We need a quadcopter kit for university labs and technical schools that write autopilot and companion-computer code. They buy from our catalogue, assemble it themselves, crash it, and want it flying again the same afternoon. It has to come complete, with flight controller, satellite receiver and compass. Plan on 500 sets a year at a middle price. We're a small model-aircraft maker: a mould has to run unchanged for years to pay for itself, and assembly is hand tools plus one small press.

It's the 380 mm class, measured motor to motor across the diagonal, because customers' tuning files assume that. Ready to fly without payload it should stay under 1.25 kg. It must lift 1 kg of the customer's gear on top, fixed with M3 screws on square patterns from 58 to 70 mm, and still have about 40% thrust to spare. Labs already own four-cell 14.8 V packs, 112 x 34 x 31 mm, with 60 A XT60 plugs, so total draw tops out at 890 W. Packs and propellers must change without tools. The motor mounts should take the common M3 pattern, crossed pairs 16 and 19 mm apart. We also want a fused spare outlet for a companion computer.

Compasses go wrong near motor current, so keep ours at least 100 mm from any wire that carries it. The whole thing has to go into a 260 mm high locker without tools, pack and all. Students land badly: assume three times the loaded weight coming down on one side. They also grab whatever sticks up, so allow a 10 N sideways push at the satellite receiver. It's for indoor halls and dry fields, not rain.

**Design reasoning**

**1. What the brief means in newtons and amps**

- I estimate 1,100 g ready to fly. With 1 kg of payload that is 2.10 kg, or 20.6 N: about 5.1 N per rotor.
- A bad landing is 3 x 20.6 = 62 N on one side.
- The supply limit is 14.8 V x 60 A = 888 W, or 15 A for each of four motors.

**2. The diagonal sets the propeller**

Motors at 190 mm radius stand 269 mm apart. An 11 inch propeller (279 mm) would hit its neighbour. A 9 inch one needs about 11% more ideal power for the same thrust. Ten inch leaves about 14.5 mm between tips.

At 5.1 N the ideal power is 5.1^1.5 / √(2 x 1.2 x 0.0507) = 33 W. At an assumed efficiency of 0.6 that is 55 W, or 0.09 N m at an estimated 5,800 rpm. A 2212 outrunner gives 0.0097 N m/A x 15 A = 0.146 N m, which is 1.6 times laden hover. Its 26 A burst gives 0.25 N m, or about 14 N of thrust; this is the arm's worst case in flight. No reducer is needed.

**3. Four loose arms between two plates**

A one-piece frame needs a sheet about 300 mm square, and one crash scraps it. Separate arms are 161 x 30 mm blanks, 5 mm thick, clamped between two 2 mm plates. Two bolts and two post screws free one arm.

At the inner cable-tie holes the net width is about 15.4 mm, so the stress is 14.3 N x 74 mm / (15.4 x 5² / 6) = 16 MPa.

Aluminium arms would each weigh about 25 g more. The parts list takes phenolic laminate for all sheet and for the legs: it is light, and one router cuts every plate. The cost is stiffness. At 9 GPa an arm bends about 1.4 mm in laden hover (5.1 N on 118 mm, 22 x 5 mm section). The sections also suit 3K twill carbon and epoxy, roughly six times as stiff, which is the material behind the aircraft's name. None is fitted, so the name or the material must change before sale.

**4. Payload above, battery below**

The payload gets a 95 mm deck on eight 50 mm posts. Its diagonal slots take square patterns from 57 to 73 mm.

The pack hangs on a tray under the lower plate. The tray's pillars stand 37 mm apart, face to face, around the 34 mm pack. One strap holds it, and sliding it along trims the balance.

**5. Landing loads go to the centre**

Feet under the motors would put 31 N on each of two arms, double their flight load. Instead, two splayed 16 mm legs run from the lower plate to 10 mm skids. With the load at the middle of a skid, the leg's bending stress is 62 N x 60 mm / 166 mm³ = 22 MPa. If it all lands on the outer end of a sleeve, the skid takes 62 N x 95 mm / 58 mm³ = 102 MPa beside the T-joint, and the leg at most 62 N x 128 mm / 166 mm³ = 48 MPa. Phenolic laminate breaks at about 100 MPa, which is enough for the legs but not for the skids. So the skids are 6061-T6 aluminium tube, which yields at about 240 MPa and weighs 9 g more apiece. Carbon and epoxy would be lighter but dearer. That landing also twists the moulded joints, so it must pass a test before release.

The legs' ends bear on floors in both joints, so the pinch screws don't carry the push. Brackets and T-joints are moulded in PA6-GF30. In the T-joint the skid's bore is 0.1 mm tight and the leg's 0.2 mm loose, because the same screws must close on the skid first. The bracket screws pull press nuts whose bodies lie on the lower plate's upper face, so load seats them.

**6. A compass that stands clear and still fits the locker**

On the deck, the compass would sit about 45 mm above the main leads and take the payload's place. A fixed mast would leave the aircraft 334 mm tall. So the receiver stands on a mast that folds 90 degrees once a threaded collar is unscrewed and lifted.

The rod is 4 mm 7075 aluminium. A 10 N push gives 10 x 104 / 6.3 = 165 MPa.

**7. Inside each motor**

- Fourteen 1.4 mm magnets leave a 0.27 mm air gap to the bought 22 x 12 mm stator. The steel ring behind them is 1.1 mm thick.
- Teeth on the bell cap space the magnets, so no gluing jig is needed.
- Two 4 x 9 x 4 bearings sit 16 mm apart, centre to centre. Thrust pulls a clip and shim up against the lower one.
- The propeller's M6 thread is right-handed on anticlockwise rotors and left-handed on the others, so drag tightens it. Electric braking stays off, since it would unscrew the propeller.

**8. Current, signals and cables**

- The distribution board lies under the shelf, with five fused XT30 outlets: four for the 35 A speed controllers and one 10 A spare, whose fuse is soldered in line with its plus pole. A shunt lets the flight controller hold the total to 60 A. The shunt and the other fuses are specified, not drawn.
- The XT60 plug is the only isolator.
- Phase wires run along the arms under two ties each, to bullet joints at the root.
- The flight controller sits on 1.5 mm foam. The receiver's cable is tied at the deck's far edge, then runs under the deck.

**Making 500 sets**

- Arms, plates, deck and tray: routed, with open profiles and round-ended slots.
- Legs, skids and mast rod: sawn.
- Posts, pillars, motor and mast metalwork: turned, with milling, drilling or grinding where needed.
- Joints, propellers, caps and cases: moulded, with draft and windows that open at the parting.
- Shelf: printed in PETG, since its holes follow the electronics and may change.
- Stators, magnets, bearings, speed controllers, connectors and screws: bought.

**Putting it together**

1. Press 20 nuts into the lower plate. Fit the distribution board and shelf spacers to the upper plate.
2. Bolt the first arm between the plates, then slide in and bolt the others. Add posts, pillars and leg brackets.
3. Build the motors. Press each upper bearing onto its shaft by the inner ring, and support the lower inner ring as the bell goes on. Screw the motors on from below.
4. Fit the landing gear, speed controllers, wiring and power module.
5. Fit the shelf with the mast, then the satellite receiver, controller and radio.
6. Fit the deck, tray and pack. Propellers go on last, by hand.

For service, cut the ties that hold the receiver's cable to the deck and the main leads to the shelf, take off the deck and pack, unplug the leads, and draw the radio's aerial out from between the plates. A straight key then passes through the tray and lower plate to the four screws that free the shelf, with the controller still on it.

**Check against the brief**

| Target | Verdict |
|---|---|
| 380 mm diagonal | Met: 2 x 190 mm |
| Under 1.25 kg | 1,100 g estimated; to be weighed |
| 1 kg on M3 patterns, 58 to 70 mm | Pattern met; loaded deck to be tested |
| 40% spare thrust | About 60% estimated; to be tested |
| 890 W, 60 A | 888 W at 14.8 V, but 1,008 W from a full pack at 16.8 V: the controller must limit watts as well as amps; to be tested |
| Pack fits; pack and propellers change without tools | Met: 3 mm free between the pillars, 2.7 mm above; strap and propellers undo by hand |
| 16 and 19 mm motor pattern | Met: holes at 8 and 9.5 mm radius |
| Fused spare outlet | Met: XT30 behind a 10 A fuse |
| Compass 100 mm from motor current | Met: about 130 mm to the receiver's board; the compass chip isn't in the model yet and must be added on that board |
| 260 mm locker | Met: 234 mm, mast folded, cable tucked down and one propeller turned aside |
| Three times loaded weight on one side | Tubes met: with the load near the skid's end, 102 MPa in the skid, which yields at about 240, and 48 MPa in the leg, which breaks at about 100; landing still to be tested, moulded joints and their grip too, and the lower plate's bending at the brackets worked out |
| 10 N at the receiver | Rod met: 165 MPa, where 7075-T6 yields at about 500; screw inserts in the shelf to be tested |
| Middle price | Not costed; parts, labour and the moulds' payback must be priced before release |
| Flying again the same afternoon | Not shown; an arm change must be timed |
| Hand tools and one small press | Open: balancing the motor bells still needs a method within them |

Weak spots that remain:

- Phenolic arms flex.
- Laden hover lasts about 5 minutes (80% of 2.2 Ah at an estimated 21 A).
- The motors are open to grit, so running on dry fields must be tested.
- The deck is screwed at only two corners, which speeds access but leaves the other two merely resting. To carry payload, the four empty posts need screws, which aren't drawn yet.
- The pack clears the power module by 2.7 mm.

design.py (build123d, millimetres) builds the pieces and their assembly, and ends with product, the parts list, where each made piece names the folder of its shop programs. Its other words: bodies: what moves as one, the first standing still; joins: how the copies of a body hold; joints: a tree, each at 0 in the pose drawn; after: joints that move first; holds_by: the pair that keeps a setting, or hand, or load; stops: copies that meet at the end of a range; cables: drawn only; order: each copy with the way it comes from, and how far; show: about six seconds of the product at work; comes_out: pulls right out; carries: the load of its use; yearly: how many are made in a year; spec: the ratings, loads, sizes and flows of such a product; drives: what moves each axis; tools: tool points with their payload; balances: it walks, flies, swims or balances; tolerances: datums, sizes and fits that matter, by piece. Part 1 of 3:

FILE: design.py
"""380 mm carbon development quadcopter, four cells, with its flight controller and satellite puck."""
import functools
import math

from build123d import *


# ---- Standard holes
M3, M3_CLEAR, M3_DRILL = 3, 3.2, 2.5
TAP_DEPTH, TAP_DRILL_DEPTH = 9, 11  # in the ends of the posts
SELF_TAP_PILOT, SELF_TAP_CLEAR, SELF_TAP_HEAD = 1.7, 2.4, 4.6  # for 2.2 mm tapping screws
PRESS_NUT_HOLE, PRESS_NUT_D, PRESS_NUT_H, PRESS_NUT_SHANK = 4.2, 5.6, 1.5, 1.5  # M3 broaching nut for laminates
DRAFT, BOSS_ROUND, LEAD_IN = 1, 0.5, 0.3
SHUT_OFF = 3  # the lean of a window's sides, along which the mould's halves meet
LIP_T, LIP_H, LIP_PLAY, LIP_TAPER = 0.7, 0.8, 0.1, 10  # locates the shells of case and puck on each other

# ---- Heights over the floor
ARM_T, PLATE_T = 5, 2
ARM_TOP = 176
ARM_Z = ARM_TOP - ARM_T
LOWER_Z = ARM_Z - PLATE_T
PLATE_TOP = ARM_TOP + PLATE_T

# ---- Arms: along x from the aircraft's centre
ARM_ANGLES = (225, 315, 45, 135)  # near left, near right, far right, far left
MOTOR_R = 190
ARM_ROOT, ARM_ROOT_W, ARM_NECK = 45.5, 29, 66  # the root lies between the plates
ARM_WAIST, ARM_WAIST_W = 126, 21.6
PAD_SHOULDER, PAD_W, PAD_ROUND = 194, 31, 12
ARM_TIP, ARM_TIP_W, ARM_NOTCH = 206.5, 6, 1.2
POST_R, BOLT_R, BOLT_V = 51.5, 65.5, 10
TIE_R, TIE_V = (116, 144.5), 5
SHAFT_RELIEF = 9
MOTOR_HOLES = [(r * math.cos(math.radians(a)), r * math.sin(math.radians(a))) for r, a in ((8, 45), (9.5, 135), (8, 225), (9.5, 315))]  # 16 x 19 motor pattern

# ---- Centre plates, deck and tray
PLATE_W, PLATE_CUT = 122, 20
SIDE_SLOT, SIDE_SLOT_AT = (3.5, 11), (54, 13)
WIRE_HOLE, WIRE_HOLE_Y, GROMMET_BORE, GROMMET_D, GROMMET_LIP = 13, -25, 10, 16, 1.5
NUT_ACCESS = 9  # for a socket, or a screw's head
MODULE_TIE_R, MODULE_TIE_V, MODULE_TIE_PITCH = 38, -2.5, 7  # just inward of the near left arm's root
DECK_W, DECK_CUT, DECK_HOLE = 95, 13, 19
DECK_SLOT, DECK_SLOT_AT = (35, 8), (22, 37.5)
CORNER_SLOT, CORNER_SLOT_R = (16, 4), 46
POST_D, POST_L = 5, 50
DECK_Z = PLATE_TOP + POST_L
TRAY, TRAY_ROUND, TRAY_POST_AT = (52, 78), 2, (21.5, 32)
STRAP_SLOT, STRAP_X = (3.5, 24), 18.5
TRAY_WINDOW, TRAY_WINDOW_Y = (24, 8), 26
PILLAR_D, PILLAR_WAIST, PILLAR_L, PILLAR_END, PILLAR_SLOPE = 6, 4.8, 44, 4, 1.5
PILLAR_FLATS, PILLAR_STUD, STUD_RELIEF_D, STUD_RELIEF = 5, 5, 2.3, 1.3  # M3, at the upper end
TRAY_TOP = LOWER_Z - PILLAR_L

# ---- Landing gear
SPLAY = 25
SKID_X, SKID_D, SKID_L, TUBE_WALL = 117, 10, 250, 1
SLEEVE_D, SLEEVE_L, SLEEVE_BEADS, GROOVE_W, GROOVE_DEPTH, SLEEVE_ROUND, BEAD_ROUND = 21, 92, 6, 4, 1.8, 2, 4
SKID_Z = SLEEVE_D / 2
SOFT_BORE = SKID_D - 0.25  # sleeves and caps stretch over the skid
CAP_D, CAP_DEPTH, CAP_END, CAP_DIMPLE, CAP_DIMPLE_DEPTH = 11.8, 12, 1.3, 3, 0.4
SLEEVE_Y = SKID_L / 2 - CAP_DEPTH - SLEEVE_L
LEG_D, LEG_L = 16, 160
TEE_L, TEE_D, TEE_SOCKET_D, TEE_H, TEE_FLOOR, TEE_FLARE = 36, 14, 20, 24, 7.5, 8
TEE_LUG_Y, TEE_LUG_Z, TEE_LUG_D, TEE_LUG_W, TEE_HOLE = 12.5, 19, 7.8, 11, 2.7
TEE_GRIP, TEE_COUNTERBORE, TEE_NUT_POCKET = 7, 4.8, 5.1
TEE_SKID_BORE, TEE_LEG_BORE = SKID_D - 0.1, LEG_D + 0.2  # the skid spreads the slit, so the screws close on it before they close on the leg
SLIT = 1.2
LEG_RUN = (LOWER_Z - SKID_Z) / math.cos(math.radians(SPLAY))
BRACKET_X = SKID_X - LEG_RUN * math.sin(math.radians(SPLAY))
BRACKET_FLOOR = LEG_RUN - TEE_FLOOR - LEG_L
BRACKET_FLANGE, BRACKET_T, BRACKET_PITCH, BRACKET_SEAT = (30, 36), 4, (22, 28), 6.2  # the brackets lie under the lower plate
BRACKET_D, BRACKET_L, BRACKET_CORE, BRACKET_SLIT_FROM = 21, 32, 11, 14
BRACKET_BORE = LEG_D + 0.15  # the leg slides by hand past the slit's end to the floor
BRACKET_LUG_OUT, BRACKET_LUG_AT, BRACKET_LUG_D, BRACKET_LUG_W = 13.5, 26.5, 8, 9
BRACKET_HOLES = [(i * BRACKET_PITCH[0] / 2, j * BRACKET_PITCH[1] / 2) for i in (-1, 1) for j in (-1, 1)]

# ---- Motor, 2212 outrunner: heights over the arm
BELL_D, BASE_T = 27.6, 4.8
WINDOW_Z, WINDOW_H, WINDOW_CUTTER, WINDOW_AT = 0.9, 3, 12, 16.3
WINDOW_END_ANGLE, WINDOW_END_DEPTH = 22, 3.4  # each side window has two round ends
WINDOW_ENDS = [90 * k + s * WINDOW_END_ANGLE for k in range(4) for s in (-1, 1)]
VENT_D, VENT_R = 4.5, 9.8
TUBE_D, TUBE_SEAT_D, TUBE_BORE, TUBE_TOP = 11, 13, 7.8, 20
BEARING_BORE, BEARING_D, BEARING_W, BEARING_INNER, BEARING_OUTER = 4, 9, 4, 5.6, 5.9  # 684ZZ
BEARING_SEAT = BEARING_D + 0.02  # with retaining compound
JOURNAL_FIT = [0, 0.006]  # under and over the bore: a light press in the inner rings, up to the limit of k5
STATOR_D, STATOR_H, STATOR_Z, STATOR_TEETH, YOKE_D, TOOTH_W, SHOE_T, SHOE_GAP = 22, 12, 7, 12, 14, 1.7, 0.8, 1.4
COIL_W, COIL_END, COIL_FROM, COIL_TO = 3.5, 1.7, 7.1, 10
RING_Z, RING_H = 5.5, 15
RING_BORE = 25.4  # the ring's wall carries the flux from magnet to magnet
MAGNETS, MAGNET_T, MAGNET_ARC, GLUE = 14, 1.4, 19, 0.03
SPIGOT_Z, BELL_ROOM, BELL_CEILING = STATOR_Z + STATOR_H, 23.4, 23.5
COMB_H, COMB_PLAY = 1.5, 0.25  # the cap's teeth between the magnets, and the degrees left at each flank
COMB_Z = SPIGOT_Z - COMB_H
BELL_BAND, SPOKE_TOP, CROWN_TOP, CROWN_D, CROWN_CHAMFER = 21.5, 25.5, 26.5, 21, 1.2
SPOKES, SPOKE_W, VENT_ROUND = 5, 3.2, 3
BOSS_D, BOSS_TOP = 9, 28
SHAFT_SEAT_D, PRESS = 5, 0.03
SHAFT_COLLAR_D, PROP_SEAT, SHAFT_TOP = 8, 29.5, 37.5
PROP_THREAD, THREAD_RELIEF_D, THREAD_RELIEF = 6, 4.6, 1.5  # M6
SHIM_D, SHIM_T = 5.5, 0.5  # picked in steps of 0.1 to take up the end play
CLIP_GROOVE_D, CLIP_D, CLIP_T, CLIP_GROOVE_W, SHAFT_END = 3.2, 7, 0.6, 0.7, -2.5  # DIN 6799

# ---- Propeller, 10 x 4.5 inch: heights over the shaft's collar
NUT_D, NUT_H, NUT_NECK_D, NUT_HEAD_D, NUT_HEAD_H, NUT_FLATS = 10, 12, 9, 11, 2.5, 9.6
NUT_THREAD_DEPTH, NUT_DRILL, NUT_DRILL_DEPTH = 9.5, 5, 11
HUB_D, HUB_Z, HUB_TOP_D, HUB_CHAMFER = 16, 6, 14, 1.2
BLADE_LAND = 0.8  # the least edge that fills
BLADE = [  # radius; leading edge across and up; trailing edge across and up; thickness; camber
    (5.8, 4.4, 9.4, -4.6, 7.8, 3.3, 0.2),
    (9, 5.8, 9.8, -7.6, 7.4, 3.3, 0.4),
    (13, 7.6, 10.2, -11.6, 6.2, 3, 0.7),
    (17, 9, 10.5, -15, 4.9, 2.8, 1),
    (22, 10.2, 10.7, -18.2, 3.3, 2.6, 1.3),
    (28, 10.8, 10.8, -19.5, 2.5, 2.4, 1.5),
    (36, 11, 10.8, -18.5, 2.6, 2.3, 1.5),
    (50, 10.4, 10.9, -16.2, 3.4, 2.1, 1.3),
    (66, 9.4, 10.9, -13.8, 4.8, 1.9, 1.1),
    (82, 8.4, 11, -11.5, 6.6, 1.7, 0.9),
    (98, 7.4, 11.1, -9.2, 8, 1.5, 0.7),
    (110, 6.6, 11.2, -7.4, 8.9, 1.3, 0.5),
    (118, 6, 11.2, -6.3, 9.3, 1.2, 0.4),
    (122, 5.4, 11.2, -5.7, 9.6, 1.2, 0.3),
    (125, 3.6, 11.1, -5.3, 9.8, 1.1, 0.2),
    (127, 0, 10.6, -5, 9.9, 1.1, 0.1),
]
CHORD = (0, 0.03, 0.1, 0.2, 0.35, 0.5, 0.7, 0.85, 1)
FULLNESS = (0, 0.35, 0.72, 0.94, 1, 0.9, 0.6, 0.32, 0)
ROTOR_ANGLES = (-67.5, 61.5, -52.5, 41.5)
ROTOR_HANDS = (1, -1, 1, -1)  # 1 turns anticlockwise from above

# ---- Shelf and what stands on it
STACK = 30.5  # the usual 30.5 mm stack pattern
SPACER_L, SPACER_AF = 12, 5.5
SHELF_Z, SHELF_T = PLATE_TOP + SPACER_L, 4
SHELF_TOP = SHELF_Z + SHELF_T
WING_X, WING_W, TONGUE_Y, TONGUE_W = (-62, 82), 44, (-45, 62), 50
SHELF_COUNTERBORE, SHELF_SINK = 6.4, 1.4
SHELF_LINE = 0.8
LEAD_TIE_X, LEAD_TIE_W = 44, 9  # takes the pull on the main leads, under the deck
CASE, CASE_WALL, CASE_ROUND, CASE_BASE_H, CASE_LID_H = (44, 60), 1.6, 2, 8.5, 7
FOAM, FOAM_AT = (12, 10, 1.5), (14, 24)
CASE_SPLIT = SHELF_TOP + FOAM[2] + CASE_BASE_H
CASE_SCREWS = [(i * 15, j * 15) for i in (-1, 1) for j in (-1, 1)]
CASE_BOSS_D, CASE_WELL_D, CASE_WELL_TOP, CASE_PILOT_DEPTH = 4.6, 7, -4.5, 5.8
CASE_HOLE_D, CASE_HOLE_AT = 4, (13.5, -24.5)
FC_BOARD, FC_BOARD_T = (40, 56), 1.2
FC_NEAR_TONGUE, FC_FAR_TONGUE, FC_TONGUE_Y = (-13.5, 19.3), (-14, 10.5), 30.6  # they carry the sockets through the case's walls
GH_PITCH, GH_H, GH_DEPTH, GH_PLUG_H, GH_PLUG_L, GH_PLUG_IN = 1.25, 4.25, 4.05, 2.8, 5.5, 3.2  # JST GH
GH_FACE_Y = -CASE[1] / 2  # the mouths lie in the case's faces, so every latch is outside
FC_PORTS = {"Power": (-2, 1), "Motor": (1.4, -1), "Puck": (13, -1), "Radio": (-9, -1)}  # x, side of the board
PINOUTS = {"Power": ["+5V", "+5V", "AMPS", "PACK", "GND", "GND"], "Current": ["AMPS", "GND"], "Motor": ["M2", "M3", "GND", "M4", "M1"], "Radio": ["GND", "+5V", "RADIO"], "Buzzer": ["+5V", "BUZZER"],
           **dict.fromkeys(("Puck", "Antenna"), ["+5V", "TO_PUCK", "FROM_PUCK", "SCL", "SDA", "GND"])}
BUZZER_PORT = (-10, -GH_FACE_Y)
USB_Y, USB_WINDOW, USB_BELOW = 0, (11, 5), 2.6  # micro USB
CARD_X, CARD_OUT, CARD_BELOW = 2, 1, 3.6  # microSD: it stands out past the tongue, and a push lets it spring 4 further
RADIO, RADIO_AT, RADIO_PINS, PIN_PITCH = (35, 22, 14), (-43.5, 9), 7, 2.54

# ---- Mast and puck
MAST_X, MAST_TURN = 68, 14
FOOT_L, FOOT_W, FOOT_END_W, FOOT_T, FOOT_HOLE_Y, M2_CLEAR = 26, 17, 9, 3, 9.8, 2.2
INSERT_D, INSERT_L = 3, 3  # M2 heat-set insert: the foot's screws end inside the shelf, away from the main leads
FORK_D, FOOT_H = 11.9, 14  # under the collar
PIVOT_Z, PIN_D, PIN_L, PIN_WALL, PIN_PLAY = 10, 2, 10, 0.4, 0.1  # ISO 8752
STUB_D, STUB_PLAY, STUB_NECK, STUB_TOP, STUB_THREAD, STUB_PITCH = 6, 0.1, 7, 16, 8, 1  # M8 x 1
COLLAR_D, COLLAR_Z, COLLAR_H, COLLAR_KNURL, COLLAR_TOP_D = 15, FOOT_T, 28, 16, 9.5
SKIRT_BORE, SKIRT_DEPTH, COLLAR_THREAD, COLLAR_DRILL, COLLAR_LIFT = 12, 12, 24.5, 26.1, 21
ROD_D, ROD_L, ROD_IN, ROD_HOLE = 4, 104, 9, 4.1
ROD_Z = PIVOT_Z + STUB_TOP - ROD_IN
SEAT_D, SEAT_T, SEAT_BOSS_D, SEAT_H = 22, 2, 8, 11
SEAT_Z = ROD_Z + ROD_L - ROD_IN
PUCK_PAD = (20, 1)
PUCK_D, PUCK_BASE_H, PUCK_FOOT_D, PUCK_H, PUCK_FLAT_D, PUCK_WALL, PUCK_RIM = 54, 5.5, 44, 10, 31, 1.5, 1.2
PUCK_SPLIT = SHELF_TOP + SEAT_Z + SEAT_H + PUCK_PAD[1] + PUCK_BASE_H
SCALLOP_D, SCALLOP_AT, SCALLOP_TURN, SCALLOP_DEPTH = 25, 28, 42, 0.4
PUCK_PANEL_D, PUCK_PANEL_DEPTH = 29, 0.2
PUCK_LIP_GAP, PUCK_RIB_T = 30, 1  # degrees of the rim without lip, at the cable
PUCK_CABLE_D, HOOD_Y = 4, 29
HOOD_GRIP = 3.4  # the shells pinch the cable's jacket
PUCK_SCREWS, PUCK_PILOT_DEPTH = [(-18, 0), (18, 0), (0, -18)], 6.8
PUCK_BOARD_D, PUCK_BOARD_T, PATCH, PUCK_PORT_Y = 46, 1, (25, 4), 19.2

# ---- Power
VOLTS, MODULE_VOLTS = 14.8, 5.3
BATTERY, BATTERY_ROUND, BATTERY_NOSE, BATTERY_Y = (34, 112, 31), 4, (8, 9), -2
CELLS, XH_PITCH, XH_PLUG = 4, 2.5, (14.8, 7.7, 4.1)  # JST XH balance plug
STRAP_W, STRAP_T = 20, 1.2
PDB_T, PDB_LIFT, PDB_X, PDB_W, PDB_Y, PDB_RELIEF = 1.6, 3, 29, 29, 54, 9  # under the shelf
PDB_TOP = PLATE_TOP + PDB_LIFT + PDB_T
PDB_HOLES = [(-12, 0), (12, 0), (-7, 27)]
PDB_INLET, INLET_HOLE = {"+": (8.5, 24), "-": (8.5, 30.5)}, 3
XT30, XT30_PITCH, XT30_NOSE, XT30_PLUG_L, XT30_Y = (10, 6, 5.2), 5, (8.4, 6, 3.6), 11, 7.3
XT30_PINS_BEHIND, XT30_PIN_HOLE, XT30_PIN = 8.05, 1.9, 1.2  # XT30PW
XT30_PLUS = -XT30_PITCH / 2  # the plus pole lies on the left as one looks at the socket's nose; the minus pole is opposite
OUTLET_AT = [(-PDB_X, -XT30_Y, -90), (PDB_X, -XT30_Y, 90), (PDB_X, XT30_Y, 90), (-PDB_X, XT30_Y, -90), (0, PDB_Y, 180)]  # one for each arm, and the spare
SPARE_FUSE, SPARE_FUSE_Y = (2.7, 6.1, 2.7), 40  # in line with the spare outlet's plus pole
PH, PH_X = (5.9, 7.6, 4.8), 0  # JST PH
CURRENT_PORT = (-7.3, 0.6 - PDB_W / 2)
MAIN_LEAD_D = 4.2  # 12 AWG
XT60, XT60_PITCH, XT60_SHEATH = (15.6, 8.1, 13), 7.2, 7
ESC, ESC_R = (22, 12, 5), 38.5
SH_PLUG, SH_PLUG_IN, SH_PITCH = (4, 5, 2.8), 3, 1  # JST SH
BULLET_D, BULLET_L, BULLET_TAIL_D, BULLET_TAIL, BULLET_R = 4.8, 20, 3.8, 12, 57
PHASE_D, TIE_W, TIE_T = 2.4, 2.5, 1
LEAD_SLEEVE, LEAD_SLEEVE_R = (8, 9, 4), 172
MODULE, MODULE_Y, MODULE_PAD_X = (38, 15, 8.8), -50.5, 10
MODULE_Z = LOWER_Z - FOAM[2] - MODULE[2]
SERVO_PLUG = (14, 7.6, 2.5)
SHROUD, SHROUD_DEPTH, SHROUD_WALL = (11.5, 10, 6.6), 10, 0.8  # the module's latching header, 2.54 mm pitch
LATCH_W, LATCH_T, LATCH_GAP, LATCH_ROOT, BARB_AT, BARB_L, BARB_H, LATCH_PLAY = 3, 0.6, 1, 2, 8, 2, 0.6, 0.1  # under the plug
LATCH_UNDER = SERVO_PLUG[2] / 2 + LATCH_GAP + LATCH_T
SHROUD_UNDER = LATCH_UNDER + LATCH_PLAY + SHROUD_WALL
BUZZER_D, BUZZER_H, BUZZER_R = 30, 7, 92

UP = (Align.CENTER, Align.CENTER, Align.MIN)
DOWN = (Align.CENTER, Align.CENTER, Align.MAX)
TAN_DRAFT = math.tan(math.radians(DRAFT))
TAN_SHUT_OFF = math.tan(math.radians(SHUT_OFF))


def polar(r, angle, across=0):
    a = math.radians(angle)
    return (r * math.cos(a) - across * math.sin(a), r * math.sin(a) + across * math.cos(a))


def corners(x, y):
    return [(i * x, j * y) for i in (-1, 1) for j in (-1, 1)]


def section(points):
    """A half section (radius, height) to revolve about z."""
    with BuildSketch(Plane.XZ) as sketch:
        with BuildLine():
            Polyline(*points, close=True)
        make_face()
    return sketch.sketch


def cut_square(width, cut):
    with BuildSketch() as sketch:
        Rectangle(width, width)
        chamfer(sketch.vertices(), cut)
    return sketch.sketch


def drill_point(d):
    return d / 2 / math.tan(math.radians(59))


def drilled(d, depth):
    """A blind hole along z, as deep as that to its point."""
    with BuildPart() as hole:
        revolve(section([(0, 0), (d / 2, 0), (d / 2, depth - drill_point(d)), (0, depth)]), Axis.Z)
    return hole.part


def boss(d, z0, z1):
    """A post of diameter d at its free end z0, drafted toward its root z1."""
    with BuildPart() as part:
        revolve(section([(0, z0), (d / 2, z0), (d / 2 + abs(z1 - z0) * TAN_DRAFT, z1), (0, z1)]), Axis.Z)
    return part.part


def boss_roots(part, z):
    """The circles in which bosses meet a flat floor at that height."""
    return part.edges().filter_by_position(Axis.Z, z - 0.01, z + 0.01).filter_by(lambda edge: edge.is_closed and edge.length > 2 * math.pi * SELF_TAP_PILOT)


def pilot(depth):
    """The cored hole for a tapping screw, up from z = 0."""
    with BuildPart() as hole:
        Cone(SELF_TAP_PILOT / 2 + depth * TAN_DRAFT / 3, SELF_TAP_PILOT / 2 - depth * TAN_DRAFT / 3, depth, align=UP)
    return hole.part


POST_HOLES = [polar(POST_R, a, v) for a in ARM_ANGLES for v in (-BOLT_V, BOLT_V)]
BOLT_HOLES = [polar(BOLT_R, a, v) for a in ARM_ANGLES for v in (-BOLT_V, BOLT_V)]
STACK_HOLES = corners(STACK / 2, STACK / 2)
PILLAR_HOLES = corners(*TRAY_POST_AT)
LEG_HOLES = [(s * (BRACKET_X + x), s * y) for s in (1, -1) for x, y in BRACKET_HOLES]
MODULE_TIE_HOLES = [polar(MODULE_TIE_R, ARM_ANGLES[0], MODULE_TIE_V + s * MODULE_TIE_PITCH / 2) for s in (-1, 1)]
FOOT_HOLES = [(MAST_X + x, y) for x, y in (polar(s * FOOT_HOLE_Y, 90 + MAST_TURN) for s in (-1, 1))]


# ================================================================ Frame
def make_arm():
    with BuildPart() as arm:
        with BuildSketch() as plan:
            with BuildLine():
                Polyline((ARM_ROOT, 0), (ARM_ROOT, ARM_ROOT_W / 2), (ARM_NECK, ARM_ROOT_W / 2))
                ThreePointArc((ARM_NECK, ARM_ROOT_W / 2), (ARM_WAIST, ARM_WAIST_W / 2), (PAD_SHOULDER, PAD_W / 2))
                Line((PAD_SHOULDER, PAD_W / 2), (ARM_TIP, ARM_TIP_W / 2))
                mirror(about=Plane.XZ)
                ThreePointArc((ARM_TIP, ARM_TIP_W / 2), (ARM_TIP - ARM_NOTCH, 0), (ARM_TIP, -ARM_TIP_W / 2))
            make_face()
            fillet(plan.vertices().filter_by_position(Axis.X, PAD_SHOULDER - 1, PAD_SHOULDER + 1), PAD_ROUND)
            fillet(plan.vertices().group_by(Axis.X)[-1], 1)
        extrude(amount=ARM_T)
        with Locations(*[(r, v, ARM_T) for r in (POST_R, BOLT_R) for v in (-BOLT_V, BOLT_V)]):
            CounterSinkHole(M3_CLEAR / 2, M3_CLEAR / 2 + LEAD_IN, counter_sink_angle=90)
        with Locations(*[(r, v) for r in TIE_R for v in (-TIE_V, TIE_V)]):
            Hole(M3_CLEAR / 2)
        with Locations((MOTOR_R, 0)):
            Hole(SHAFT_RELIEF / 2)
            with Locations(*MOTOR_HOLES):
                Hole(M3_CLEAR / 2)
    return arm.part


def centre_plate(holes):
    with BuildPart() as plate:
        extrude(cut_square(PLATE_W, PLATE_CUT), amount=PLATE_T)
        with Locations((0, WIRE_HOLE_Y)):
            Hole(WIRE_HOLE / 2)
        with Locations(*POST_HOLES, *holes):
            Hole(M3_CLEAR / 2)
    return plate.part


def make_upper_plate():
    with BuildPart() as plate:
        add(centre_plate(STACK_HOLES + PDB_HOLES))
        with Locations(*[(x, y, PLATE_T) for x, y in BOLT_HOLES]):
            CounterSinkHole(M3_CLEAR / 2, M3_CLEAR / 2 + LEAD_IN, counter_sink_angle=90)
        with BuildSketch():
            with Locations(*corners(*SIDE_SLOT_AT)):
                SlotOverall(SIDE_SLOT[1], SIDE_SLOT[0], rotation=90)
        extrude(amount=PLATE_T, mode=Mode.SUBTRACT)
    return plate.part


def make_lower_plate():
    """Its press nuts take the arms' bolts, the leg brackets and the tray's pillars. The shelf's spacers and the distribution board are undone through it."""
    with BuildPart() as plate:
        add(centre_plate(MODULE_TIE_HOLES))
        with Locations(*BOLT_HOLES, *LEG_HOLES, *PILLAR_HOLES):
            Hole(PRESS_NUT_HOLE / 2)
        with Locations(*STACK_HOLES, *PDB_HOLES):
            Hole(NUT_ACCESS / 2)
    return plate.part


def make_deck():
    with BuildPart() as deck:
        extrude(cut_square(DECK_W, DECK_CUT), amount=PLATE_T)
        with BuildSketch():
            Circle(DECK_HOLE / 2)
            for r in DECK_SLOT_AT:
                with PolarLocations(r, 4):
                    SlotOverall(*DECK_SLOT, rotation=90)
            with PolarLocations(CORNER_SLOT_R, 4, 45):
                SlotOverall(*CORNER_SLOT)
        extrude(amount=PLATE_T, mode=Mode.SUBTRACT)
        with Locations(*POST_HOLES):
            Hole(M3_CLEAR / 2)
    return deck.part


def make_tray():
    """With the pack out, a straight key passes it to the four screws that free the shelf with all that stands on it."""
    with BuildPart() as tray:
        with BuildSketch():
            RectangleRounded(*TRAY, TRAY_ROUND)
            with Locations((-STRAP_X, 0), (STRAP_X, 0)):
                SlotOverall(STRAP_SLOT[1], STRAP_SLOT[0], rotation=90, mode=Mode.SUBTRACT)
            with Locations((0, -TRAY_WINDOW_Y), (0, 0), (0, TRAY_WINDOW_Y)):
                SlotOverall(*TRAY_WINDOW, mode=Mode.SUBTRACT)
        extrude(amount=PLATE_T)
        with Locations(*PILLAR_HOLES, *STACK_HOLES):
            Hole(M3_CLEAR / 2)
    return tray.part


def post(outside, length, stud=0):
    """A turned post from half its outside, with an M3 thread in each end, or a stud in place of the one at z = 0."""
    tapped = [(0, 0), (M3 / 2, 0), (M3 / 2, TAP_DEPTH), (M3_DRILL / 2, TAP_DEPTH), (M3_DRILL / 2, TAP_DRILL_DEPTH), (0, TAP_DRILL_DEPTH + drill_point(M3_DRILL))]
    with BuildPart() as part:
        revolve(section([(0, 0), *outside, *[(r, length - z) for r, z in reversed(outside)], (0, length)]), Axis.Z)
        if stud:
            revolve(section([(0, 0), (STUD_RELIEF_D / 2, 0), (STUD_RELIEF_D / 2, -STUD_RELIEF), (M3 / 2, -STUD_RELIEF), (M3 / 2, 0.4 - stud), (M3 / 2 - 0.4, -stud), (0, -stud)]), Axis.Z)
        else:
            revolve(section(tapped), Axis.Z, mode=Mode.SUBTRACT)
        revolve(section([(r, length - z) for r, z in tapped]), Axis.Z, mode=Mode.SUBTRACT)
    return part.part


def make_deck_post():
    """Knurled over its length."""
    return post([(POST_D / 2 - 0.3, 0), (POST_D / 2, 0.3)], POST_L)


def make_tray_pillar():
    """It is screwed into the lower plate from below, by its flats."""
    with BuildPart() as pillar:
        add(post([(PILLAR_D / 2 - 0.3, 0), (PILLAR_D / 2, 0.3), (PILLAR_D / 2, PILLAR_END), (PILLAR_WAIST / 2, PILLAR_END + PILLAR_SLOPE)], PILLAR_L, PILLAR_STUD))
        with Locations(*[(0, s * (PILLAR_FLATS + PILLAR_D) / 2) for s in (-1, 1)]):
            Box(PILLAR_D, PILLAR_D, PILLAR_END + PILLAR_SLOPE, align=UP, mode=Mode.SUBTRACT)
    return pillar.part


def make_shelf():
    with BuildPart() as shelf:
        with BuildSketch():
            with Locations((sum(WING_X) / 2, 0)):
                Rectangle(WING_X[1] - WING_X[0], WING_W)
            with Locations((0, sum(TONGUE_Y) / 2)):
                Rectangle(TONGUE_W, TONGUE_Y[1] - TONGUE_Y[0])
        extrude(amount=SHELF_T)
        fillet(shelf.edges().filter_by(Axis.Z), 1)
        with Locations((TONGUE_W / 2, 0, SHELF_T)):  # the line that the mast is set by
            Box(WING_X[1] - TONGUE_W / 2, SHELF_LINE, 0.4, align=(Align.MIN, Align.CENTER, Align.MAX), mode=Mode.SUBTRACT)
        with Locations(*[(x, y, SHELF_T) for x, y in STACK_HOLES]):
            CounterBoreHole(1.7, SHELF_COUNTERBORE / 2, SHELF_SINK)
        with Locations(*[(x, y, SHELF_T) for x, y in FOOT_HOLES]):
            CounterBoreHole(1.2, INSERT_D / 2, INSERT_L)
        with Locations((LEAD_TIE_X, WING_W / 2 - LEAD_TIE_W - TIE_T / 2)):
            Hole(M3_CLEAR / 2)
    return shelf.part


# ================================================================ Landing gear
def tube(d, length):
    with BuildPart() as part:
        with BuildSketch():
            Circle(d / 2)
            Circle(d / 2 - TUBE_WALL, mode=Mode.SUBTRACT)
        extrude(amount=length)
    return part.part


def make_leg():
    return tube(LEG_D, LEG_L)


def make_skid():
    return tube(SKID_D, SKID_L)


def lug(plane, d, reach, width):
    """A pinch lug about the plane's z, drawn out along its x to the socket, with draft both ways."""
    with BuildPart() as part:
        with BuildSketch(plane):
            with Locations((reach / 2, 0)):
                SlotCenterToCenter(reach, d)
        extrude(amount=width / 2, both=True, taper=2 * DRAFT)
    return part.part


def make_tee():
    """The leg stands along z and the skid runs along y; two screws across the slit grip both."""
    with BuildPart() as tee:
        Cylinder(TEE_D / 2, TEE_L, rotation=(90, 0, 0))
        revolve(section([(0, 0), (TEE_D / 2 - 0.2, 0), (TEE_SOCKET_D / 2 - 0.3, TEE_FLARE), (TEE_SOCKET_D / 2, TEE_FLARE + 3), (TEE_SOCKET_D / 2, TEE_H), (0, TEE_H)]), Axis.Z)
        for s in (-1, 1):
            add(lug(Plane((0, s * TEE_LUG_Y, TEE_LUG_Z), (0, -s, 0), (1, 0, 0)), TEE_LUG_D, 5, TEE_LUG_W))
        add(tee_leg_room(), mode=Mode.SUBTRACT)
        add(tee_skid_room(), mode=Mode.SUBTRACT)
        lugs = [(-TEE_LUG_Y, TEE_LUG_Z), (TEE_LUG_Y, TEE_LUG_Z)]
        with Locations(*[(0, y, z) for y, z in lugs]):
            Cylinder(TEE_HOLE / 2, TEE_SOCKET_D, rotation=(0, 90, 0), mode=Mode.SUBTRACT)
        with BuildSketch(Plane.YZ.offset(TEE_GRIP / 2)):
            with Locations(*lugs):
                Circle(TEE_COUNTERBORE / 2)
        extrude(amount=TEE_LUG_W, mode=Mode.SUBTRACT)
        with BuildSketch(Plane.YZ.offset(-TEE_GRIP / 2)):
            with Locations(*lugs):
                RegularPolygon(TEE_NUT_POCKET / 2, 6, major_radius=False, rotation=30)
        extrude(amount=-TEE_LUG_W, mode=Mode.SUBTRACT)
    return tee.part


def tee_leg_room():
    r = TEE_LEG_BORE / 2
    with BuildPart() as room:
        revolve(section([(0, TEE_FLOOR), (r, TEE_FLOOR), (r, TEE_H - 0.5), (r + 0.5, TEE_H), (0, TEE_H)]), Axis.Z)
        Box(SLIT, TEE_L, TEE_H, align=UP)
    return room.part


def tee_skid_room():
    r, end = TEE_SKID_BORE / 2, TEE_L / 2
    with BuildPart() as room:
        with BuildSketch():
            Polygon((0, -end), (r + 0.5, -end), (r, 0.5 - end), (r, end - 0.5), (r + 0.5, end), (0, end), align=None)
        revolve(axis=Axis.Y)
    return room.part


LEG_PLANE = Plane((0, 0, 0), (math.cos(math.radians(SPLAY)), 0, math.sin(math.radians(SPLAY))), (math.sin(math.radians(SPLAY)), 0, -math.cos(math.radians(SPLAY))))
BRACKET_LUG = LEG_PLANE.from_local_coords((-BRACKET_LUG_OUT, 0, BRACKET_LUG_AT))


def bracket_leg_room():
    r = BRACKET_BORE / 2
    with BuildPart() as room:
        revolve(section([(0, BRACKET_FLOOR), (r, BRACKET_FLOOR), (r, BRACKET_L - 0.5), (r + 0.5, BRACKET_L), (0, BRACKET_L)]), Axis.Z)
        with Locations((0, 0, BRACKET_L)):
            Box(BRACKET_LUG_OUT + BRACKET_LUG_D, SLIT, BRACKET_L - BRACKET_SLIT_FROM, align=(Align.MAX, Align.CENTER, Align.MAX))
    return LEG_PLANE.location * room.part


def bracket_core():
    return LEG_PLANE.location * boss(BRACKET_CORE, BRACKET_FLOOR, -BRACKET_CORE / 2)


def moulded_bracket():
    """Its top face is z = 0, and the leg leaves it downward and toward +x."""
    left, right = -BRACKET_FLANGE[0] / 2, BRACKET_FLANGE[0] / 2
    lean = BRACKET_FLANGE[1] / 2 * TAN_DRAFT
    with BuildPart() as bracket:
        with BuildSketch(LEG_PLANE.offset(-BRACKET_D / 2)):
            Circle(BRACKET_D / 2)
        extrude(amount=BRACKET_D / 2 + BRACKET_L)
        split(bisect_by=Plane.XY.offset(-1), keep=Keep.BOTTOM)
        for s in (-1, 1):
            with BuildSketch(Plane.XZ):
                Polygon((left, 0), (left, -BRACKET_T - lean), (right, -BRACKET_T - lean), (right, 0), align=None)
            with BuildSketch(Plane.XZ.offset(s * BRACKET_FLANGE[1] / 2)):
                Polygon((left + lean, 0), (left + lean, -BRACKET_T), (right - lean, -BRACKET_T), (right - lean, 0), align=None)
            loft(ruled=True)
        with BuildSketch(Plane.XY.offset(-BRACKET_T)):  # level seats for the screws' heads, open to the flange's edges
            with Locations(*[(x, y + math.copysign(BRACKET_SEAT, y)) for x, y in BRACKET_HOLES]):
                SlotCenterToCenter(2 * BRACKET_SEAT, BRACKET_SEAT, rotation=90)
        extrude(amount=-lean, mode=Mode.SUBTRACT)
        add(lug(Plane(BRACKET_LUG, LEG_PLANE.x_dir, (0, 1, 0)), BRACKET_LUG_D, 6, BRACKET_LUG_W))
        add([bracket_leg_room(), bracket_core()], mode=Mode.SUBTRACT)
        with Locations(BRACKET_LUG):
            Cylinder(M3_CLEAR / 2, BRACKET_D, rotation=(90, 0, 0), mode=Mode.SUBTRACT)
    return bracket.part


def make_leg_bracket():
    """Its four screws go in from below, on both sides of the leg."""
    with BuildPart() as bracket:
        add(moulded_bracket())
        with Locations(*BRACKET_HOLES):
            Hole(M3_CLEAR / 2, BRACKET_T + 1)
    return bracket.part


def make_sleeve():
    r, pitch = SLEEVE_D / 2, SLEEVE_L / SLEEVE_BEADS
    with BuildPart() as sleeve:
        with BuildSketch(Plane.XZ) as half:
            with Locations((SOFT_BORE / 2, 0)):
                Rectangle(r - SOFT_BORE / 2, SLEEVE_L, align=Align.MIN)
            fillet(half.vertices().group_by(Axis.X)[-1], SLEEVE_ROUND)
            groove_r = (GROOVE_W**2 / 4 + GROOVE_DEPTH**2) / (2 * GROOVE_DEPTH)
            with Locations(*[(r - GROOVE_DEPTH + groove_r, k * pitch) for k in range(1, SLEEVE_BEADS)]):
                Circle(groove_r, mode=Mode.SUBTRACT)
            fillet(half.vertices().group_by(Axis.X)[-1].filter_by_position(Axis.Y, pitch / 2, SLEEVE_L - pitch / 2), BEAD_ROUND)
        revolve(axis=Axis.Z)
    return sleeve.part


def make_skid_cap():
    """The skid's end bears on z = 0."""
    r = CAP_D / 2
    with BuildPart() as cap:
        revolve(section([(0, 0), (SOFT_BORE / 2, 0), (SOFT_BORE / 2, 0.3 - CAP_DEPTH), (SOFT_BORE / 2 + 0.3, -CAP_DEPTH), (r + CAP_DEPTH * TAN_DRAFT / 2, -CAP_DEPTH), (r - 0.1, CAP_END),
                         (CAP_DIMPLE / 2, CAP_END), (CAP_DIMPLE / 2 - 0.4, CAP_END - CAP_DIMPLE_DEPTH), (0, CAP_END - CAP_DIMPLE_DEPTH)]), Axis.Z)
        fillet(cap.edges().group_by(Axis.Z)[-1].sort_by(SortBy.LENGTH)[-1], 1)
    return cap.part


# ================================================================ Motor and propeller
def make_motor_base():
    r, seat, bore = BELL_D / 2, BEARING_SEAT / 2, TUBE_BORE / 2
    with BuildPart() as base:
        revolve(section([(seat + 0.3, 0), (r - 0.3, 0), (r, 0.3), (r, BASE_T), (TUBE_SEAT_D / 2, BASE_T), (TUBE_SEAT_D / 2, STATOR_Z), (TUBE_D / 2 - GLUE, STATOR_Z),
                         (TUBE_D / 2 - GLUE, TUBE_TOP - 0.3), (TUBE_D / 2 - GLUE - 0.3, TUBE_TOP), (seat + 0.3, TUBE_TOP), (seat, TUBE_TOP - 0.3), (seat, TUBE_TOP - BEARING_W),
                         (bore, TUBE_TOP - BEARING_W), (bore, BEARING_W), (seat, BEARING_W), (seat, 0.3)]), Axis.Z)
        with BuildSketch(Plane.XY.offset(WINDOW_Z)):
            with PolarLocations(WINDOW_AT, 4):
                Circle(WINDOW_CUTTER / 2)
        extrude(amount=WINDOW_H, mode=Mode.SUBTRACT)
        with Locations(*[Rot(0, 0, a) * Pos(r, 0, WINDOW_Z + WINDOW_H / 2) * Rot(0, -90, 0) for a in WINDOW_ENDS]):
            add(drilled(WINDOW_H, WINDOW_END_DEPTH), mode=Mode.SUBTRACT)
        with PolarLocations(VENT_R, 4):
            Cylinder(VENT_D / 2, BASE_T, align=UP, mode=Mode.SUBTRACT)
        with Locations(*MOTOR_HOLES):
            Cylinder(M3 / 2, BASE_T, align=UP, mode=Mode.SUBTRACT)
    return base.part


@functools.cache
def make_stator_core():
    with BuildPart() as core:
        with BuildSketch(Plane.XY.offset(STATOR_Z)):
            Circle(STATOR_D / 2)
            Circle(STATOR_D / 2 - SHOE_T, mode=Mode.SUBTRACT)
            with PolarLocations(STATOR_D / 2, STATOR_TEETH, 180 / STATOR_TEETH):
                Rectangle(4, SHOE_GAP, mode=Mode.SUBTRACT)
            with PolarLocations(YOKE_D / 2 - 0.5, STATOR_TEETH):
                Rectangle((STATOR_D - YOKE_D) / 2, TOOTH_W, align=(Align.MIN, Align.CENTER))
            Circle(YOKE_D / 2)
            Circle(TUBE_D / 2, mode=Mode.SUBTRACT)
        extrude(amount=STATOR_H)
    return core.part


def make_winding():
    """Twelve coils, their links, and the splice from which the three leads leave."""
    with BuildPart() as winding:
        for k in range(STATOR_TEETH):
            a = 360 / STATOR_TEETH * k
            with BuildSketch(Plane((*polar(COIL_FROM, a), STATOR_Z + STATOR_H / 2), (0, 0, 1), (*polar(1, a), 0))):
                SlotOverall(STATOR_H + 2 * COIL_END, COIL_W)
                Rectangle(STATOR_H, TOOTH_W, mode=Mode.SUBTRACT)
            extrude(amount=COIL_TO - COIL_FROM)
        revolve(section([(8, STATOR_Z - 1.3), (9.2, STATOR_Z - 1.3), (9.2, STATOR_Z - 0.4), (8, STATOR_Z - 0.4)]), Axis.Z)
        with Locations((-VENT_R + 0.2, 0, WINDOW_Z + 0.3)):
            Cylinder(1.4, STATOR_Z - WINDOW_Z - 1.1, align=UP)
    return winding.part


def make_flux_ring():
    r, bore = BELL_D / 2, RING_BORE / 2
    with BuildPart() as ring:
        revolve(section([(bore, RING_Z), (r, RING_Z), (r, RING_Z + RING_H), (bore + 0.3, RING_Z + RING_H), (bore, RING_Z + RING_H - 0.3)]), Axis.Z)
    return ring.part


def make_magnet():
    r = RING_BORE / 2 - GLUE
    with BuildPart() as magnet:
        revolve(section([(r - MAGNET_T, STATOR_Z), (r, STATOR_Z), (r, STATOR_Z + STATOR_H), (r - MAGNET_T, STATOR_Z + STATOR_H)]), Axis.Z, MAGNET_ARC)
    return magnet.part


VENT_CENTRE = (SPOKE_W / 2 + VENT_ROUND) / math.sin(math.pi / SPOKES)


def make_bell_cap():
    """Its spigot ends in a comb: each magnet slides in between two teeth, and stops on the floor between them."""
    r, spigot, top = BELL_D / 2, (RING_BORE - GLUE) / 2, RING_Z + RING_H
    half = 180 / SPOKES
    with BuildSketch() as vent:
        Polygon((SPOKE_W / 2 / math.sin(math.radians(half)), 0), polar(BELL_D, -half, SPOKE_W / 2), polar(BELL_D, half, -SPOKE_W / 2), align=None)
        fillet(vent.vertices().sort_by(Axis.X)[0], VENT_ROUND)
    with BuildPart() as cap:
        revolve(section([(BELL_ROOM / 2, COMB_Z), (spigot - 0.3, COMB_Z), (spigot, COMB_Z + 0.3), (spigot, top), (r, top), (r, CROWN_TOP - CROWN_CHAMFER), (r - CROWN_CHAMFER, CROWN_TOP),
                         (CROWN_D / 2, CROWN_TOP), (CROWN_D / 2, SPOKE_TOP), (BOSS_D / 2, SPOKE_TOP), (BOSS_D / 2, BOSS_TOP), (SHAFT_SEAT_D / 2 + 0.3, BOSS_TOP), (SHAFT_SEAT_D / 2, BOSS_TOP - 0.3),
                         (SHAFT_SEAT_D / 2, BELL_CEILING), (BELL_ROOM / 2, BELL_CEILING)]), Axis.Z)
        with BuildSketch(Plane.XY.offset(BELL_BAND)):
            with PolarLocations(0, SPOKES):
                add(vent.sketch)
        extrude(amount=BOSS_TOP, mode=Mode.SUBTRACT)
        with BuildSketch(Plane.XY.offset(COMB_Z)):
            with PolarLocations(0, MAGNETS):
                Polygon(*[polar(reach, a) for reach, a in ((BOSS_D, -COMB_PLAY), (BELL_D, -COMB_PLAY), (BELL_D, MAGNET_ARC + COMB_PLAY), (BOSS_D, MAGNET_ARC + COMB_PLAY))], align=None)
        extrude(amount=COMB_H, mode=Mode.SUBTRACT)
    return cap.part


def make_shaft():
    r, seat, thread, groove = BEARING_BORE / 2, (SHAFT_SEAT_D + PRESS) / 2, PROP_THREAD / 2, -SHIM_T - CLIP_GROOVE_W + 0.1
    with BuildPart() as shaft:
        revolve(section([(0, SHAFT_END), (r - 0.3, SHAFT_END), (r, SHAFT_END + 0.3), (r, groove), (CLIP_GROOVE_D / 2, groove), (CLIP_GROOVE_D / 2, groove + CLIP_GROOVE_W), (r, groove + CLIP_GROOVE_W),
                         (r, TUBE_TOP), (seat - 0.2, TUBE_TOP), (seat, TUBE_TOP + 0.5), (seat, BOSS_TOP), (SHAFT_COLLAR_D / 2, BOSS_TOP), (SHAFT_COLLAR_D / 2, PROP_SEAT), (THREAD_RELIEF_D / 2, PROP_SEAT),
                         (THREAD_RELIEF_D / 2, PROP_SEAT + THREAD_RELIEF), (thread, PROP_SEAT + THREAD_RELIEF), (thread, SHAFT_TOP - 0.7), (thread - 0.7, SHAFT_TOP), (0, SHAFT_TOP)]), Axis.Z)
    return shaft.part


def make_shaft_right():
    """M6, right hand: it turns anticlockwise, so drag tightens its propeller."""
    return make_shaft()


def make_shaft_left():
    """M6, left hand."""
    return make_shaft()


def hub_nut(threaded):
    neck = NUT_H - NUT_HEAD_H
    bore = [(0, NUT_DRILL_DEPTH), (NUT_DRILL / 2, NUT_DRILL_DEPTH), (NUT_DRILL / 2, NUT_THREAD_DEPTH), (PROP_THREAD / 2, NUT_THREAD_DEPTH), (PROP_THREAD / 2, 0)] if threaded else [(0, 0)]
    with BuildPart() as nut:
        revolve(section([*bore, (NUT_D / 2 - 0.3, 0), (NUT_D / 2, 0.3), (NUT_D / 2, HUB_Z + 1), (NUT_NECK_D / 2, HUB_Z + 1), (NUT_NECK_D / 2, neck), (NUT_HEAD_D / 2, neck), (NUT_HEAD_D / 2, NUT_H), (0, NUT_H)]), Axis.Z)
        with Locations(*[(0, s * (NUT_FLATS / 2 + 2), neck) for s in (-1, 1)]):
            Box(NUT_HEAD_D, 4, NUT_HEAD_H, align=UP, mode=Mode.SUBTRACT)
    return nut.part


def make_hub_nut_right():
    return hub_nut(True)


def make_hub_nut_left():
    return hub_nut(True)


def camber_point(row, s):
    """The middle of a blade's section, s of the way from its leading edge to its trailing edge."""
    x, lead_y, lead_z, trail_y, trail_z, _, camber = row
    return Vector(x, lead_y + (trail_y - lead_y) * s, lead_z + (trail_z - lead_z) * s + 4 * camber * s * (1 - s))


def aerofoil(row):
    upper, lower = ([camber_point(row, s) + Vector(0, 0, side * (BLADE_LAND + (row[5] - BLADE_LAND) * full) / 2) for s, full in zip(CHORD, FULLNESS)] for side in (1, -1))
    run = [math.sqrt(s + 0.05) for s in CHORD]
    return Wire([Edge.make_spline(upper, parameters=run), Edge.make_line(upper[-1], lower[-1]), Edge.make_spline(lower, parameters=run), Edge.make_line(lower[0], upper[0])])


@functools.cache
def propeller(hand):
    blade = Solid.make_loft([aerofoil(row) for row in BLADE])
    r = HUB_D / 2
    with BuildPart() as prop:
        revolve(section([(0, HUB_Z), (r - 0.6, HUB_Z), (r - 0.05, HUB_Z + 0.6), (r, HUB_Z + 2.6), (r - 0.05, NUT_H - HUB_CHAMFER), (HUB_TOP_D / 2, NUT_H), (0, NUT_H)]), Axis.Z)
        with PolarLocations(0, 2):
            add(blade)
        add(hub_nut(False), mode=Mode.SUBTRACT)
        if hand < 0:
            mirror(about=Plane.XZ, mode=Mode.REPLACE)
    return prop.part


def make_propeller_ccw():
    return propeller(1)


def make_propeller_cw():
    return propeller(-1)


# ================================================================ Mast and puck
def make_mast_foot():
    """The slot opens toward +y, the way that the mast folds."""
    r, slot = FORK_D / 2, STUB_D + STUB_PLAY
    with BuildPart() as foot:
        with BuildSketch() as plan:
            Polygon((FOOT_W / 2, 0), (FOOT_END_W / 2, FOOT_L / 2), (-FOOT_END_W / 2, FOOT_L / 2), (-FOOT_W / 2, 0), (-FOOT_END_W / 2, -FOOT_L / 2), (FOOT_END_W / 2, -FOOT_L / 2), align=None)
            fillet(plan.vertices(), 1.5)
        extrude(amount=FOOT_T)
        revolve(section([(0, FOOT_T), (r, FOOT_T), (r, FOOT_H - 0.7), (r - 0.7, FOOT_H), (0, FOOT_H)]), Axis.Z)
        with BuildSketch(Plane.XY.offset(PIVOT_Z - slot / 2)):
            with Locations((0, r)):
                SlotCenterToCenter(2 * r, slot, rotation=90)
        extrude(amount=FOOT_H, mode=Mode.SUBTRACT)
        with Locations((0, 0, PIVOT_Z)):
            Cylinder(PIN_D / 2, FOOT_W, rotation=(0, 90, 0), mode=Mode.SUBTRACT)
        with Locations((0, -FOOT_HOLE_Y), (0, FOOT_HOLE_Y)):
            Hole(M2_CLEAR / 2)
    return foot.part


def make_mast_stub():
    """The pivot is its origin."""
    r, thread, floor = STUB_D / 2, STUB_THREAD / 2, STUB_TOP - ROD_IN
    with BuildPart() as stub:
        with BuildSketch(Plane.XZ):
            with BuildLine():
                RadiusArc((0, -r), (r, 0), -r)
                Polyline((r, 0), (r, STUB_NECK), (thread, STUB_NECK), (thread, STUB_TOP - 0.7), (thread - 0.7, STUB_TOP), (ROD_HOLE / 2, STUB_TOP), (ROD_HOLE / 2, floor), (0, floor), (0, -r))
            make_face()
        revolve(axis=Axis.Z)
        Cylinder((PIN_D + PIN_PLAY) / 2, 2 * STUB_D, rotation=(0, 90, 0), mode=Mode.SUBTRACT)
    return stub.part

def make_mast_collar():
    """It screws down the stub until its knurled skirt encloses the fork and bears on the foot."""
    r, skirt, thread, drill, hole = COLLAR_D / 2, SKIRT_BORE / 2, STUB_THREAD / 2, (STUB_THREAD - STUB_PITCH) / 2, ROD_D / 2 + 0.1
    with BuildPart() as collar:
        revolve(section([(skirt, 0), (r - 0.4, 0), (r, 0.4), (r, COLLAR_KNURL), (COLLAR_TOP_D / 2, COLLAR_H), (hole, COLLAR_H), (hole, COLLAR_DRILL), (drill, COLLAR_DRILL),
                         (drill, COLLAR_THREAD), (thread, COLLAR_THREAD), (thread, SKIRT_DEPTH), (skirt, SKIRT_DEPTH)]), Axis.Z)
    return collar.part


def make_mast_rod():
    with BuildPart() as rod:
        Cylinder(ROD_D / 2, ROD_L, align=UP)
    return rod.part


def make_mast_seat():
    r, boss, under = SEAT_D / 2, SEAT_BOSS_D / 2, SEAT_H - SEAT_T
    with BuildPart() as seat:
        revolve(section([(ROD_HOLE / 2, 0), (boss - 1, 0), (boss, 1), (boss, under - 2), (boss + 2, under), (r, under), (r, SEAT_H), (0, SEAT_H), (0, ROD_IN), (ROD_HOLE / 2, ROD_IN)]), Axis.Z)
    return seat.part


def make_puck_pad():
    with BuildPart() as pad:
        Cylinder(PUCK_PAD[0] / 2, PUCK_PAD[1], align=UP)
    return pad.part


def dome(inset, rim, flat, height):
    """One side of the puck from its split at z = 0: a short rim, an arc and a flat."""
    way, r = math.copysign(1, height), PUCK_D / 2 - inset
    start, end = (r - abs(rim) * TAN_DRAFT, rim), (flat - 0.3 * inset, height - way * inset)
    with BuildPart() as part:
        with BuildSketch(Plane.XZ):
            with BuildLine():
                Polyline(end, (0, end[1]), (0, 0), (r, 0), start)
                SagittaArc(start, end, -way * 0.09 * math.dist(start, end))
            make_face()
        revolve(axis=Axis.Z)
    return part.part


def tunnel(radius, start, end):
    """The cable's way out at the back of the puck, open toward the split."""
    lean = PUCK_CABLE_D / 2 * TAN_SHUT_OFF
    with BuildPart() as part:
        with BuildSketch(Plane.XZ.offset(-start)):
            with BuildLine():
                Polyline((-radius, PUCK_CABLE_D / 2), (-radius - lean, 0), (radius + lean, 0), (radius, PUCK_CABLE_D / 2))
                ThreePointArc((radius, PUCK_CABLE_D / 2), (0, PUCK_CABLE_D / 2 + radius), (-radius, PUCK_CABLE_D / 2))
            make_face()
        extrude(amount=start - end)
    return part.part


def puck_lip(play):
    """The base's lip; with play, its rebate in the top. The gap in both keys the shells to each other."""
    inner, outer, height = PUCK_D / 2 - PUCK_WALL, PUCK_D / 2 - PUCK_WALL + LIP_T + play, LIP_H + play
    gap = PUCK_LIP_GAP - 2 * math.degrees(play / inner)
    with BuildPart() as lip:
        with BuildSketch(Plane.XZ.rotated((0, 0, 90 + gap / 2))):
            Polygon((inner - play, 0), (outer, 0), (outer - height * math.tan(math.radians(LIP_TAPER)), height), (inner - play, height), align=None)
        revolve(axis=Axis.Z, revolution_arc=360 - gap)
    return lip.part


def make_puck_top():
    outside = dome(0, PUCK_RIM, PUCK_FLAT_D / 2, PUCK_H)
    with BuildPart() as marks:  # two finger scallops and the arrow that points at the nose
        with BuildSketch(Plane.XY.offset(1.8)):
            with Locations(*[polar(SCALLOP_AT, -90 + s * SCALLOP_TURN) for s in (-1, 1)]):
                Circle(SCALLOP_D / 2)
            Polygon((0, -23), (2.4, -20), (1, -20), (1, -18), (-1, -18), (-1, -20), (-2.4, -20), align=None)
        extrude(amount=PUCK_H)
        add(dome(SCALLOP_DEPTH, PUCK_RIM, PUCK_FLAT_D / 2, PUCK_H), mode=Mode.SUBTRACT)
    with BuildPart() as posts:
        with Locations(*PUCK_SCREWS):
            add(boss(CASE_BOSS_D, 0, PUCK_H))
            add(pilot(PUCK_PILOT_DEPTH), mode=Mode.SUBTRACT)
        add(dome(PUCK_WALL / 2, PUCK_RIM, PUCK_FLAT_D / 2, PUCK_H), mode=Mode.INTERSECT)
    with BuildPart() as top:
        add(outside)
        add(tunnel(HOOD_GRIP / 2 + PUCK_WALL, PUCK_D / 2 - 6, HOOD_Y))
        add(marks.part, mode=Mode.SUBTRACT)
        add(dome(PUCK_WALL, PUCK_RIM, PUCK_FLAT_D / 2, PUCK_H), mode=Mode.SUBTRACT)
        add(tunnel(HOOD_GRIP / 2, PUCK_D / 2 - 6, HOOD_Y), mode=Mode.SUBTRACT)
        add(puck_lip(LIP_PLAY), mode=Mode.SUBTRACT)
        with Locations((0, 0, PUCK_H)):
            Cylinder(PUCK_PANEL_D / 2, PUCK_PANEL_DEPTH, align=DOWN, mode=Mode.SUBTRACT)
        add(posts.part)
    return top.part


PUCK_WELL_TOP = -PUCK_BOARD_T - 2.4


def make_puck_base():
    seat = PUCK_BOARD_D / 2 + LIP_PLAY
    with BuildPart() as rib:  # four of them centre the board
        extrude(section([(seat, -PUCK_BASE_H), (PUCK_D / 2, -PUCK_BASE_H), (PUCK_D / 2, 0), (seat + LEAD_IN, 0), (seat, -LEAD_IN)]), amount=PUCK_RIB_T / 2, both=True)
        add(dome(PUCK_WALL / 2, -PUCK_RIM, PUCK_FOOT_D / 2, -PUCK_BASE_H), mode=Mode.INTERSECT)
    with BuildPart() as base:
        add(dome(0, -PUCK_RIM, PUCK_FOOT_D / 2, -PUCK_BASE_H))
        add(dome(PUCK_WALL, -PUCK_RIM, PUCK_FOOT_D / 2, -PUCK_BASE_H), mode=Mode.SUBTRACT)
        add(puck_lip(0))
        with PolarLocations(0, 4, 45):
            add(rib.part)
        with Locations(*PUCK_SCREWS):
            add(boss(CASE_WELL_D, -PUCK_BOARD_T, 1 - PUCK_BASE_H))
            add(boss(SELF_TAP_HEAD, PUCK_WELL_TOP, -PUCK_BASE_H), mode=Mode.SUBTRACT)
            Hole(SELF_TAP_CLEAR / 2)
    return base.part


def make_puck_board():
    with BuildPart() as board:
        Cylinder(PUCK_BOARD_D / 2, PUCK_BOARD_T, align=UP)
        with Locations(*PUCK_SCREWS):
            Hole(SELF_TAP_CLEAR / 2)
    return board.part


# ================================================================ Flight controller and distribution board
def gh_width(pins):
    return GH_PITCH * (pins - 1) + 4.5


def case_body(inset, height):
    """Half of the controller's case from its split at z = 0, drafted toward its floor."""
    with BuildPart() as part:
        with BuildSketch():
            RectangleRounded(CASE[0] - 2 * inset, CASE[1] - 2 * inset, max(CASE_ROUND - inset, 1))
        extrude(amount=math.copysign(abs(height) - inset, height), taper=DRAFT)
        fillet(part.faces().sort_by(Axis.Z)[-1 if height > 0 else 0].edges(), 0.6)
    return part.part


def notch(at, turn, width, height):
    """A window in a wall that faces -y before it is turned, open toward the split."""
    lean = abs(height) * TAN_SHUT_OFF
    with BuildPart() as part:
        with BuildSketch(Plane.XZ):
            with BuildLine():
                Polyline((-width / 2 - lean, 0), (width / 2 + lean, 0), (width / 2, height), (-width / 2, height), close=True)
            make_face()
        extrude(amount=CASE_WALL + 0.6, both=True)
    return Pos(*at) * Rot(0, 0, turn) * part.part


def lid_windows():
    return [notch((FC_PORTS["Power"][0], -CASE[1] / 2), 0, gh_width(6) + 0.4, GH_H + 0.3), notch((BUZZER_PORT[0], CASE[1] / 2), 0, gh_width(2) + 0.4, GH_H + 0.3), notch((CASE[0] / 2, USB_Y), 90, *USB_WINDOW)]


BASE_WINDOWS = [((sum(FC_NEAR_TONGUE) / 2, -CASE[1] / 2), 0, FC_NEAR_TONGUE[1] - FC_NEAR_TONGUE[0] + 0.2, FC_BOARD_T + GH_H + 0.3),  # place, turn, width, depth
                ((sum(FC_FAR_TONGUE) / 2, CASE[1] / 2), 0, FC_FAR_TONGUE[1] - FC_FAR_TONGUE[0] + 0.2, CARD_BELOW), ((CASE[0] / 2, USB_Y), 90, USB_WINDOW[0], USB_BELOW)]


def base_windows():
    return [notch(at, turn, width, -depth) for at, turn, width, depth in BASE_WINDOWS]


def case_lip(play):
    """All that lies inside the outer face of the base's lip; with play, the lid's rebate."""
    inset = CASE_WALL - LIP_T - play
    with BuildPart() as lip:
        with BuildSketch():
            RectangleRounded(CASE[0] - 2 * inset, CASE[1] - 2 * inset, CASE_ROUND - inset)
        extrude(amount=LIP_H + play, taper=LIP_TAPER)
    return lip.part


def make_case_lid():
    with BuildPart() as lid:
        add(case_body(0, CASE_LID_H))
        add(case_body(CASE_WALL, CASE_LID_H), mode=Mode.SUBTRACT)
        add(case_lip(LIP_PLAY), mode=Mode.SUBTRACT)
        add(lid_windows(), mode=Mode.SUBTRACT)
        with Locations(*CASE_SCREWS):
            add(boss(CASE_BOSS_D, 0, CASE_LID_H - 1))
            add(pilot(CASE_PILOT_DEPTH), mode=Mode.SUBTRACT)
        fillet(boss_roots(lid, CASE_LID_H - CASE_WALL), BOSS_ROUND)
        with Locations(CASE_HOLE_AT):  # over the status lamp
            Hole(CASE_HOLE_D / 2)
    return lid.part


def make_case_base():
    with BuildPart() as lip:
        add(case_lip(0))
        add(case_body(CASE_WALL, CASE_LID_H), mode=Mode.SUBTRACT)
        add([notch(at, turn, width + 1, 2 * LIP_H) for at, turn, width, _ in BASE_WINDOWS], mode=Mode.SUBTRACT)
    with BuildPart() as base:
        add(case_body(0, -CASE_BASE_H))
        add(case_body(CASE_WALL, -CASE_BASE_H), mode=Mode.SUBTRACT)
        add(base_windows(), mode=Mode.SUBTRACT)
        add(lip.part)
        with Locations(*CASE_SCREWS):
            add(boss(CASE_WELL_D, CASE_WELL_TOP + 1.4, 1 - CASE_BASE_H))
            add(boss(CASE_BOSS_D + 0.4, -FC_BOARD_T, CASE_WELL_TOP + 1))
            add(boss(SELF_TAP_HEAD, CASE_WELL_TOP, -CASE_BASE_H), mode=Mode.SUBTRACT)
            Hole(SELF_TAP_CLEAR / 2)
        fillet(boss_roots(base, CASE_WALL - CASE_BASE_H), BOSS_ROUND)
    return base.part
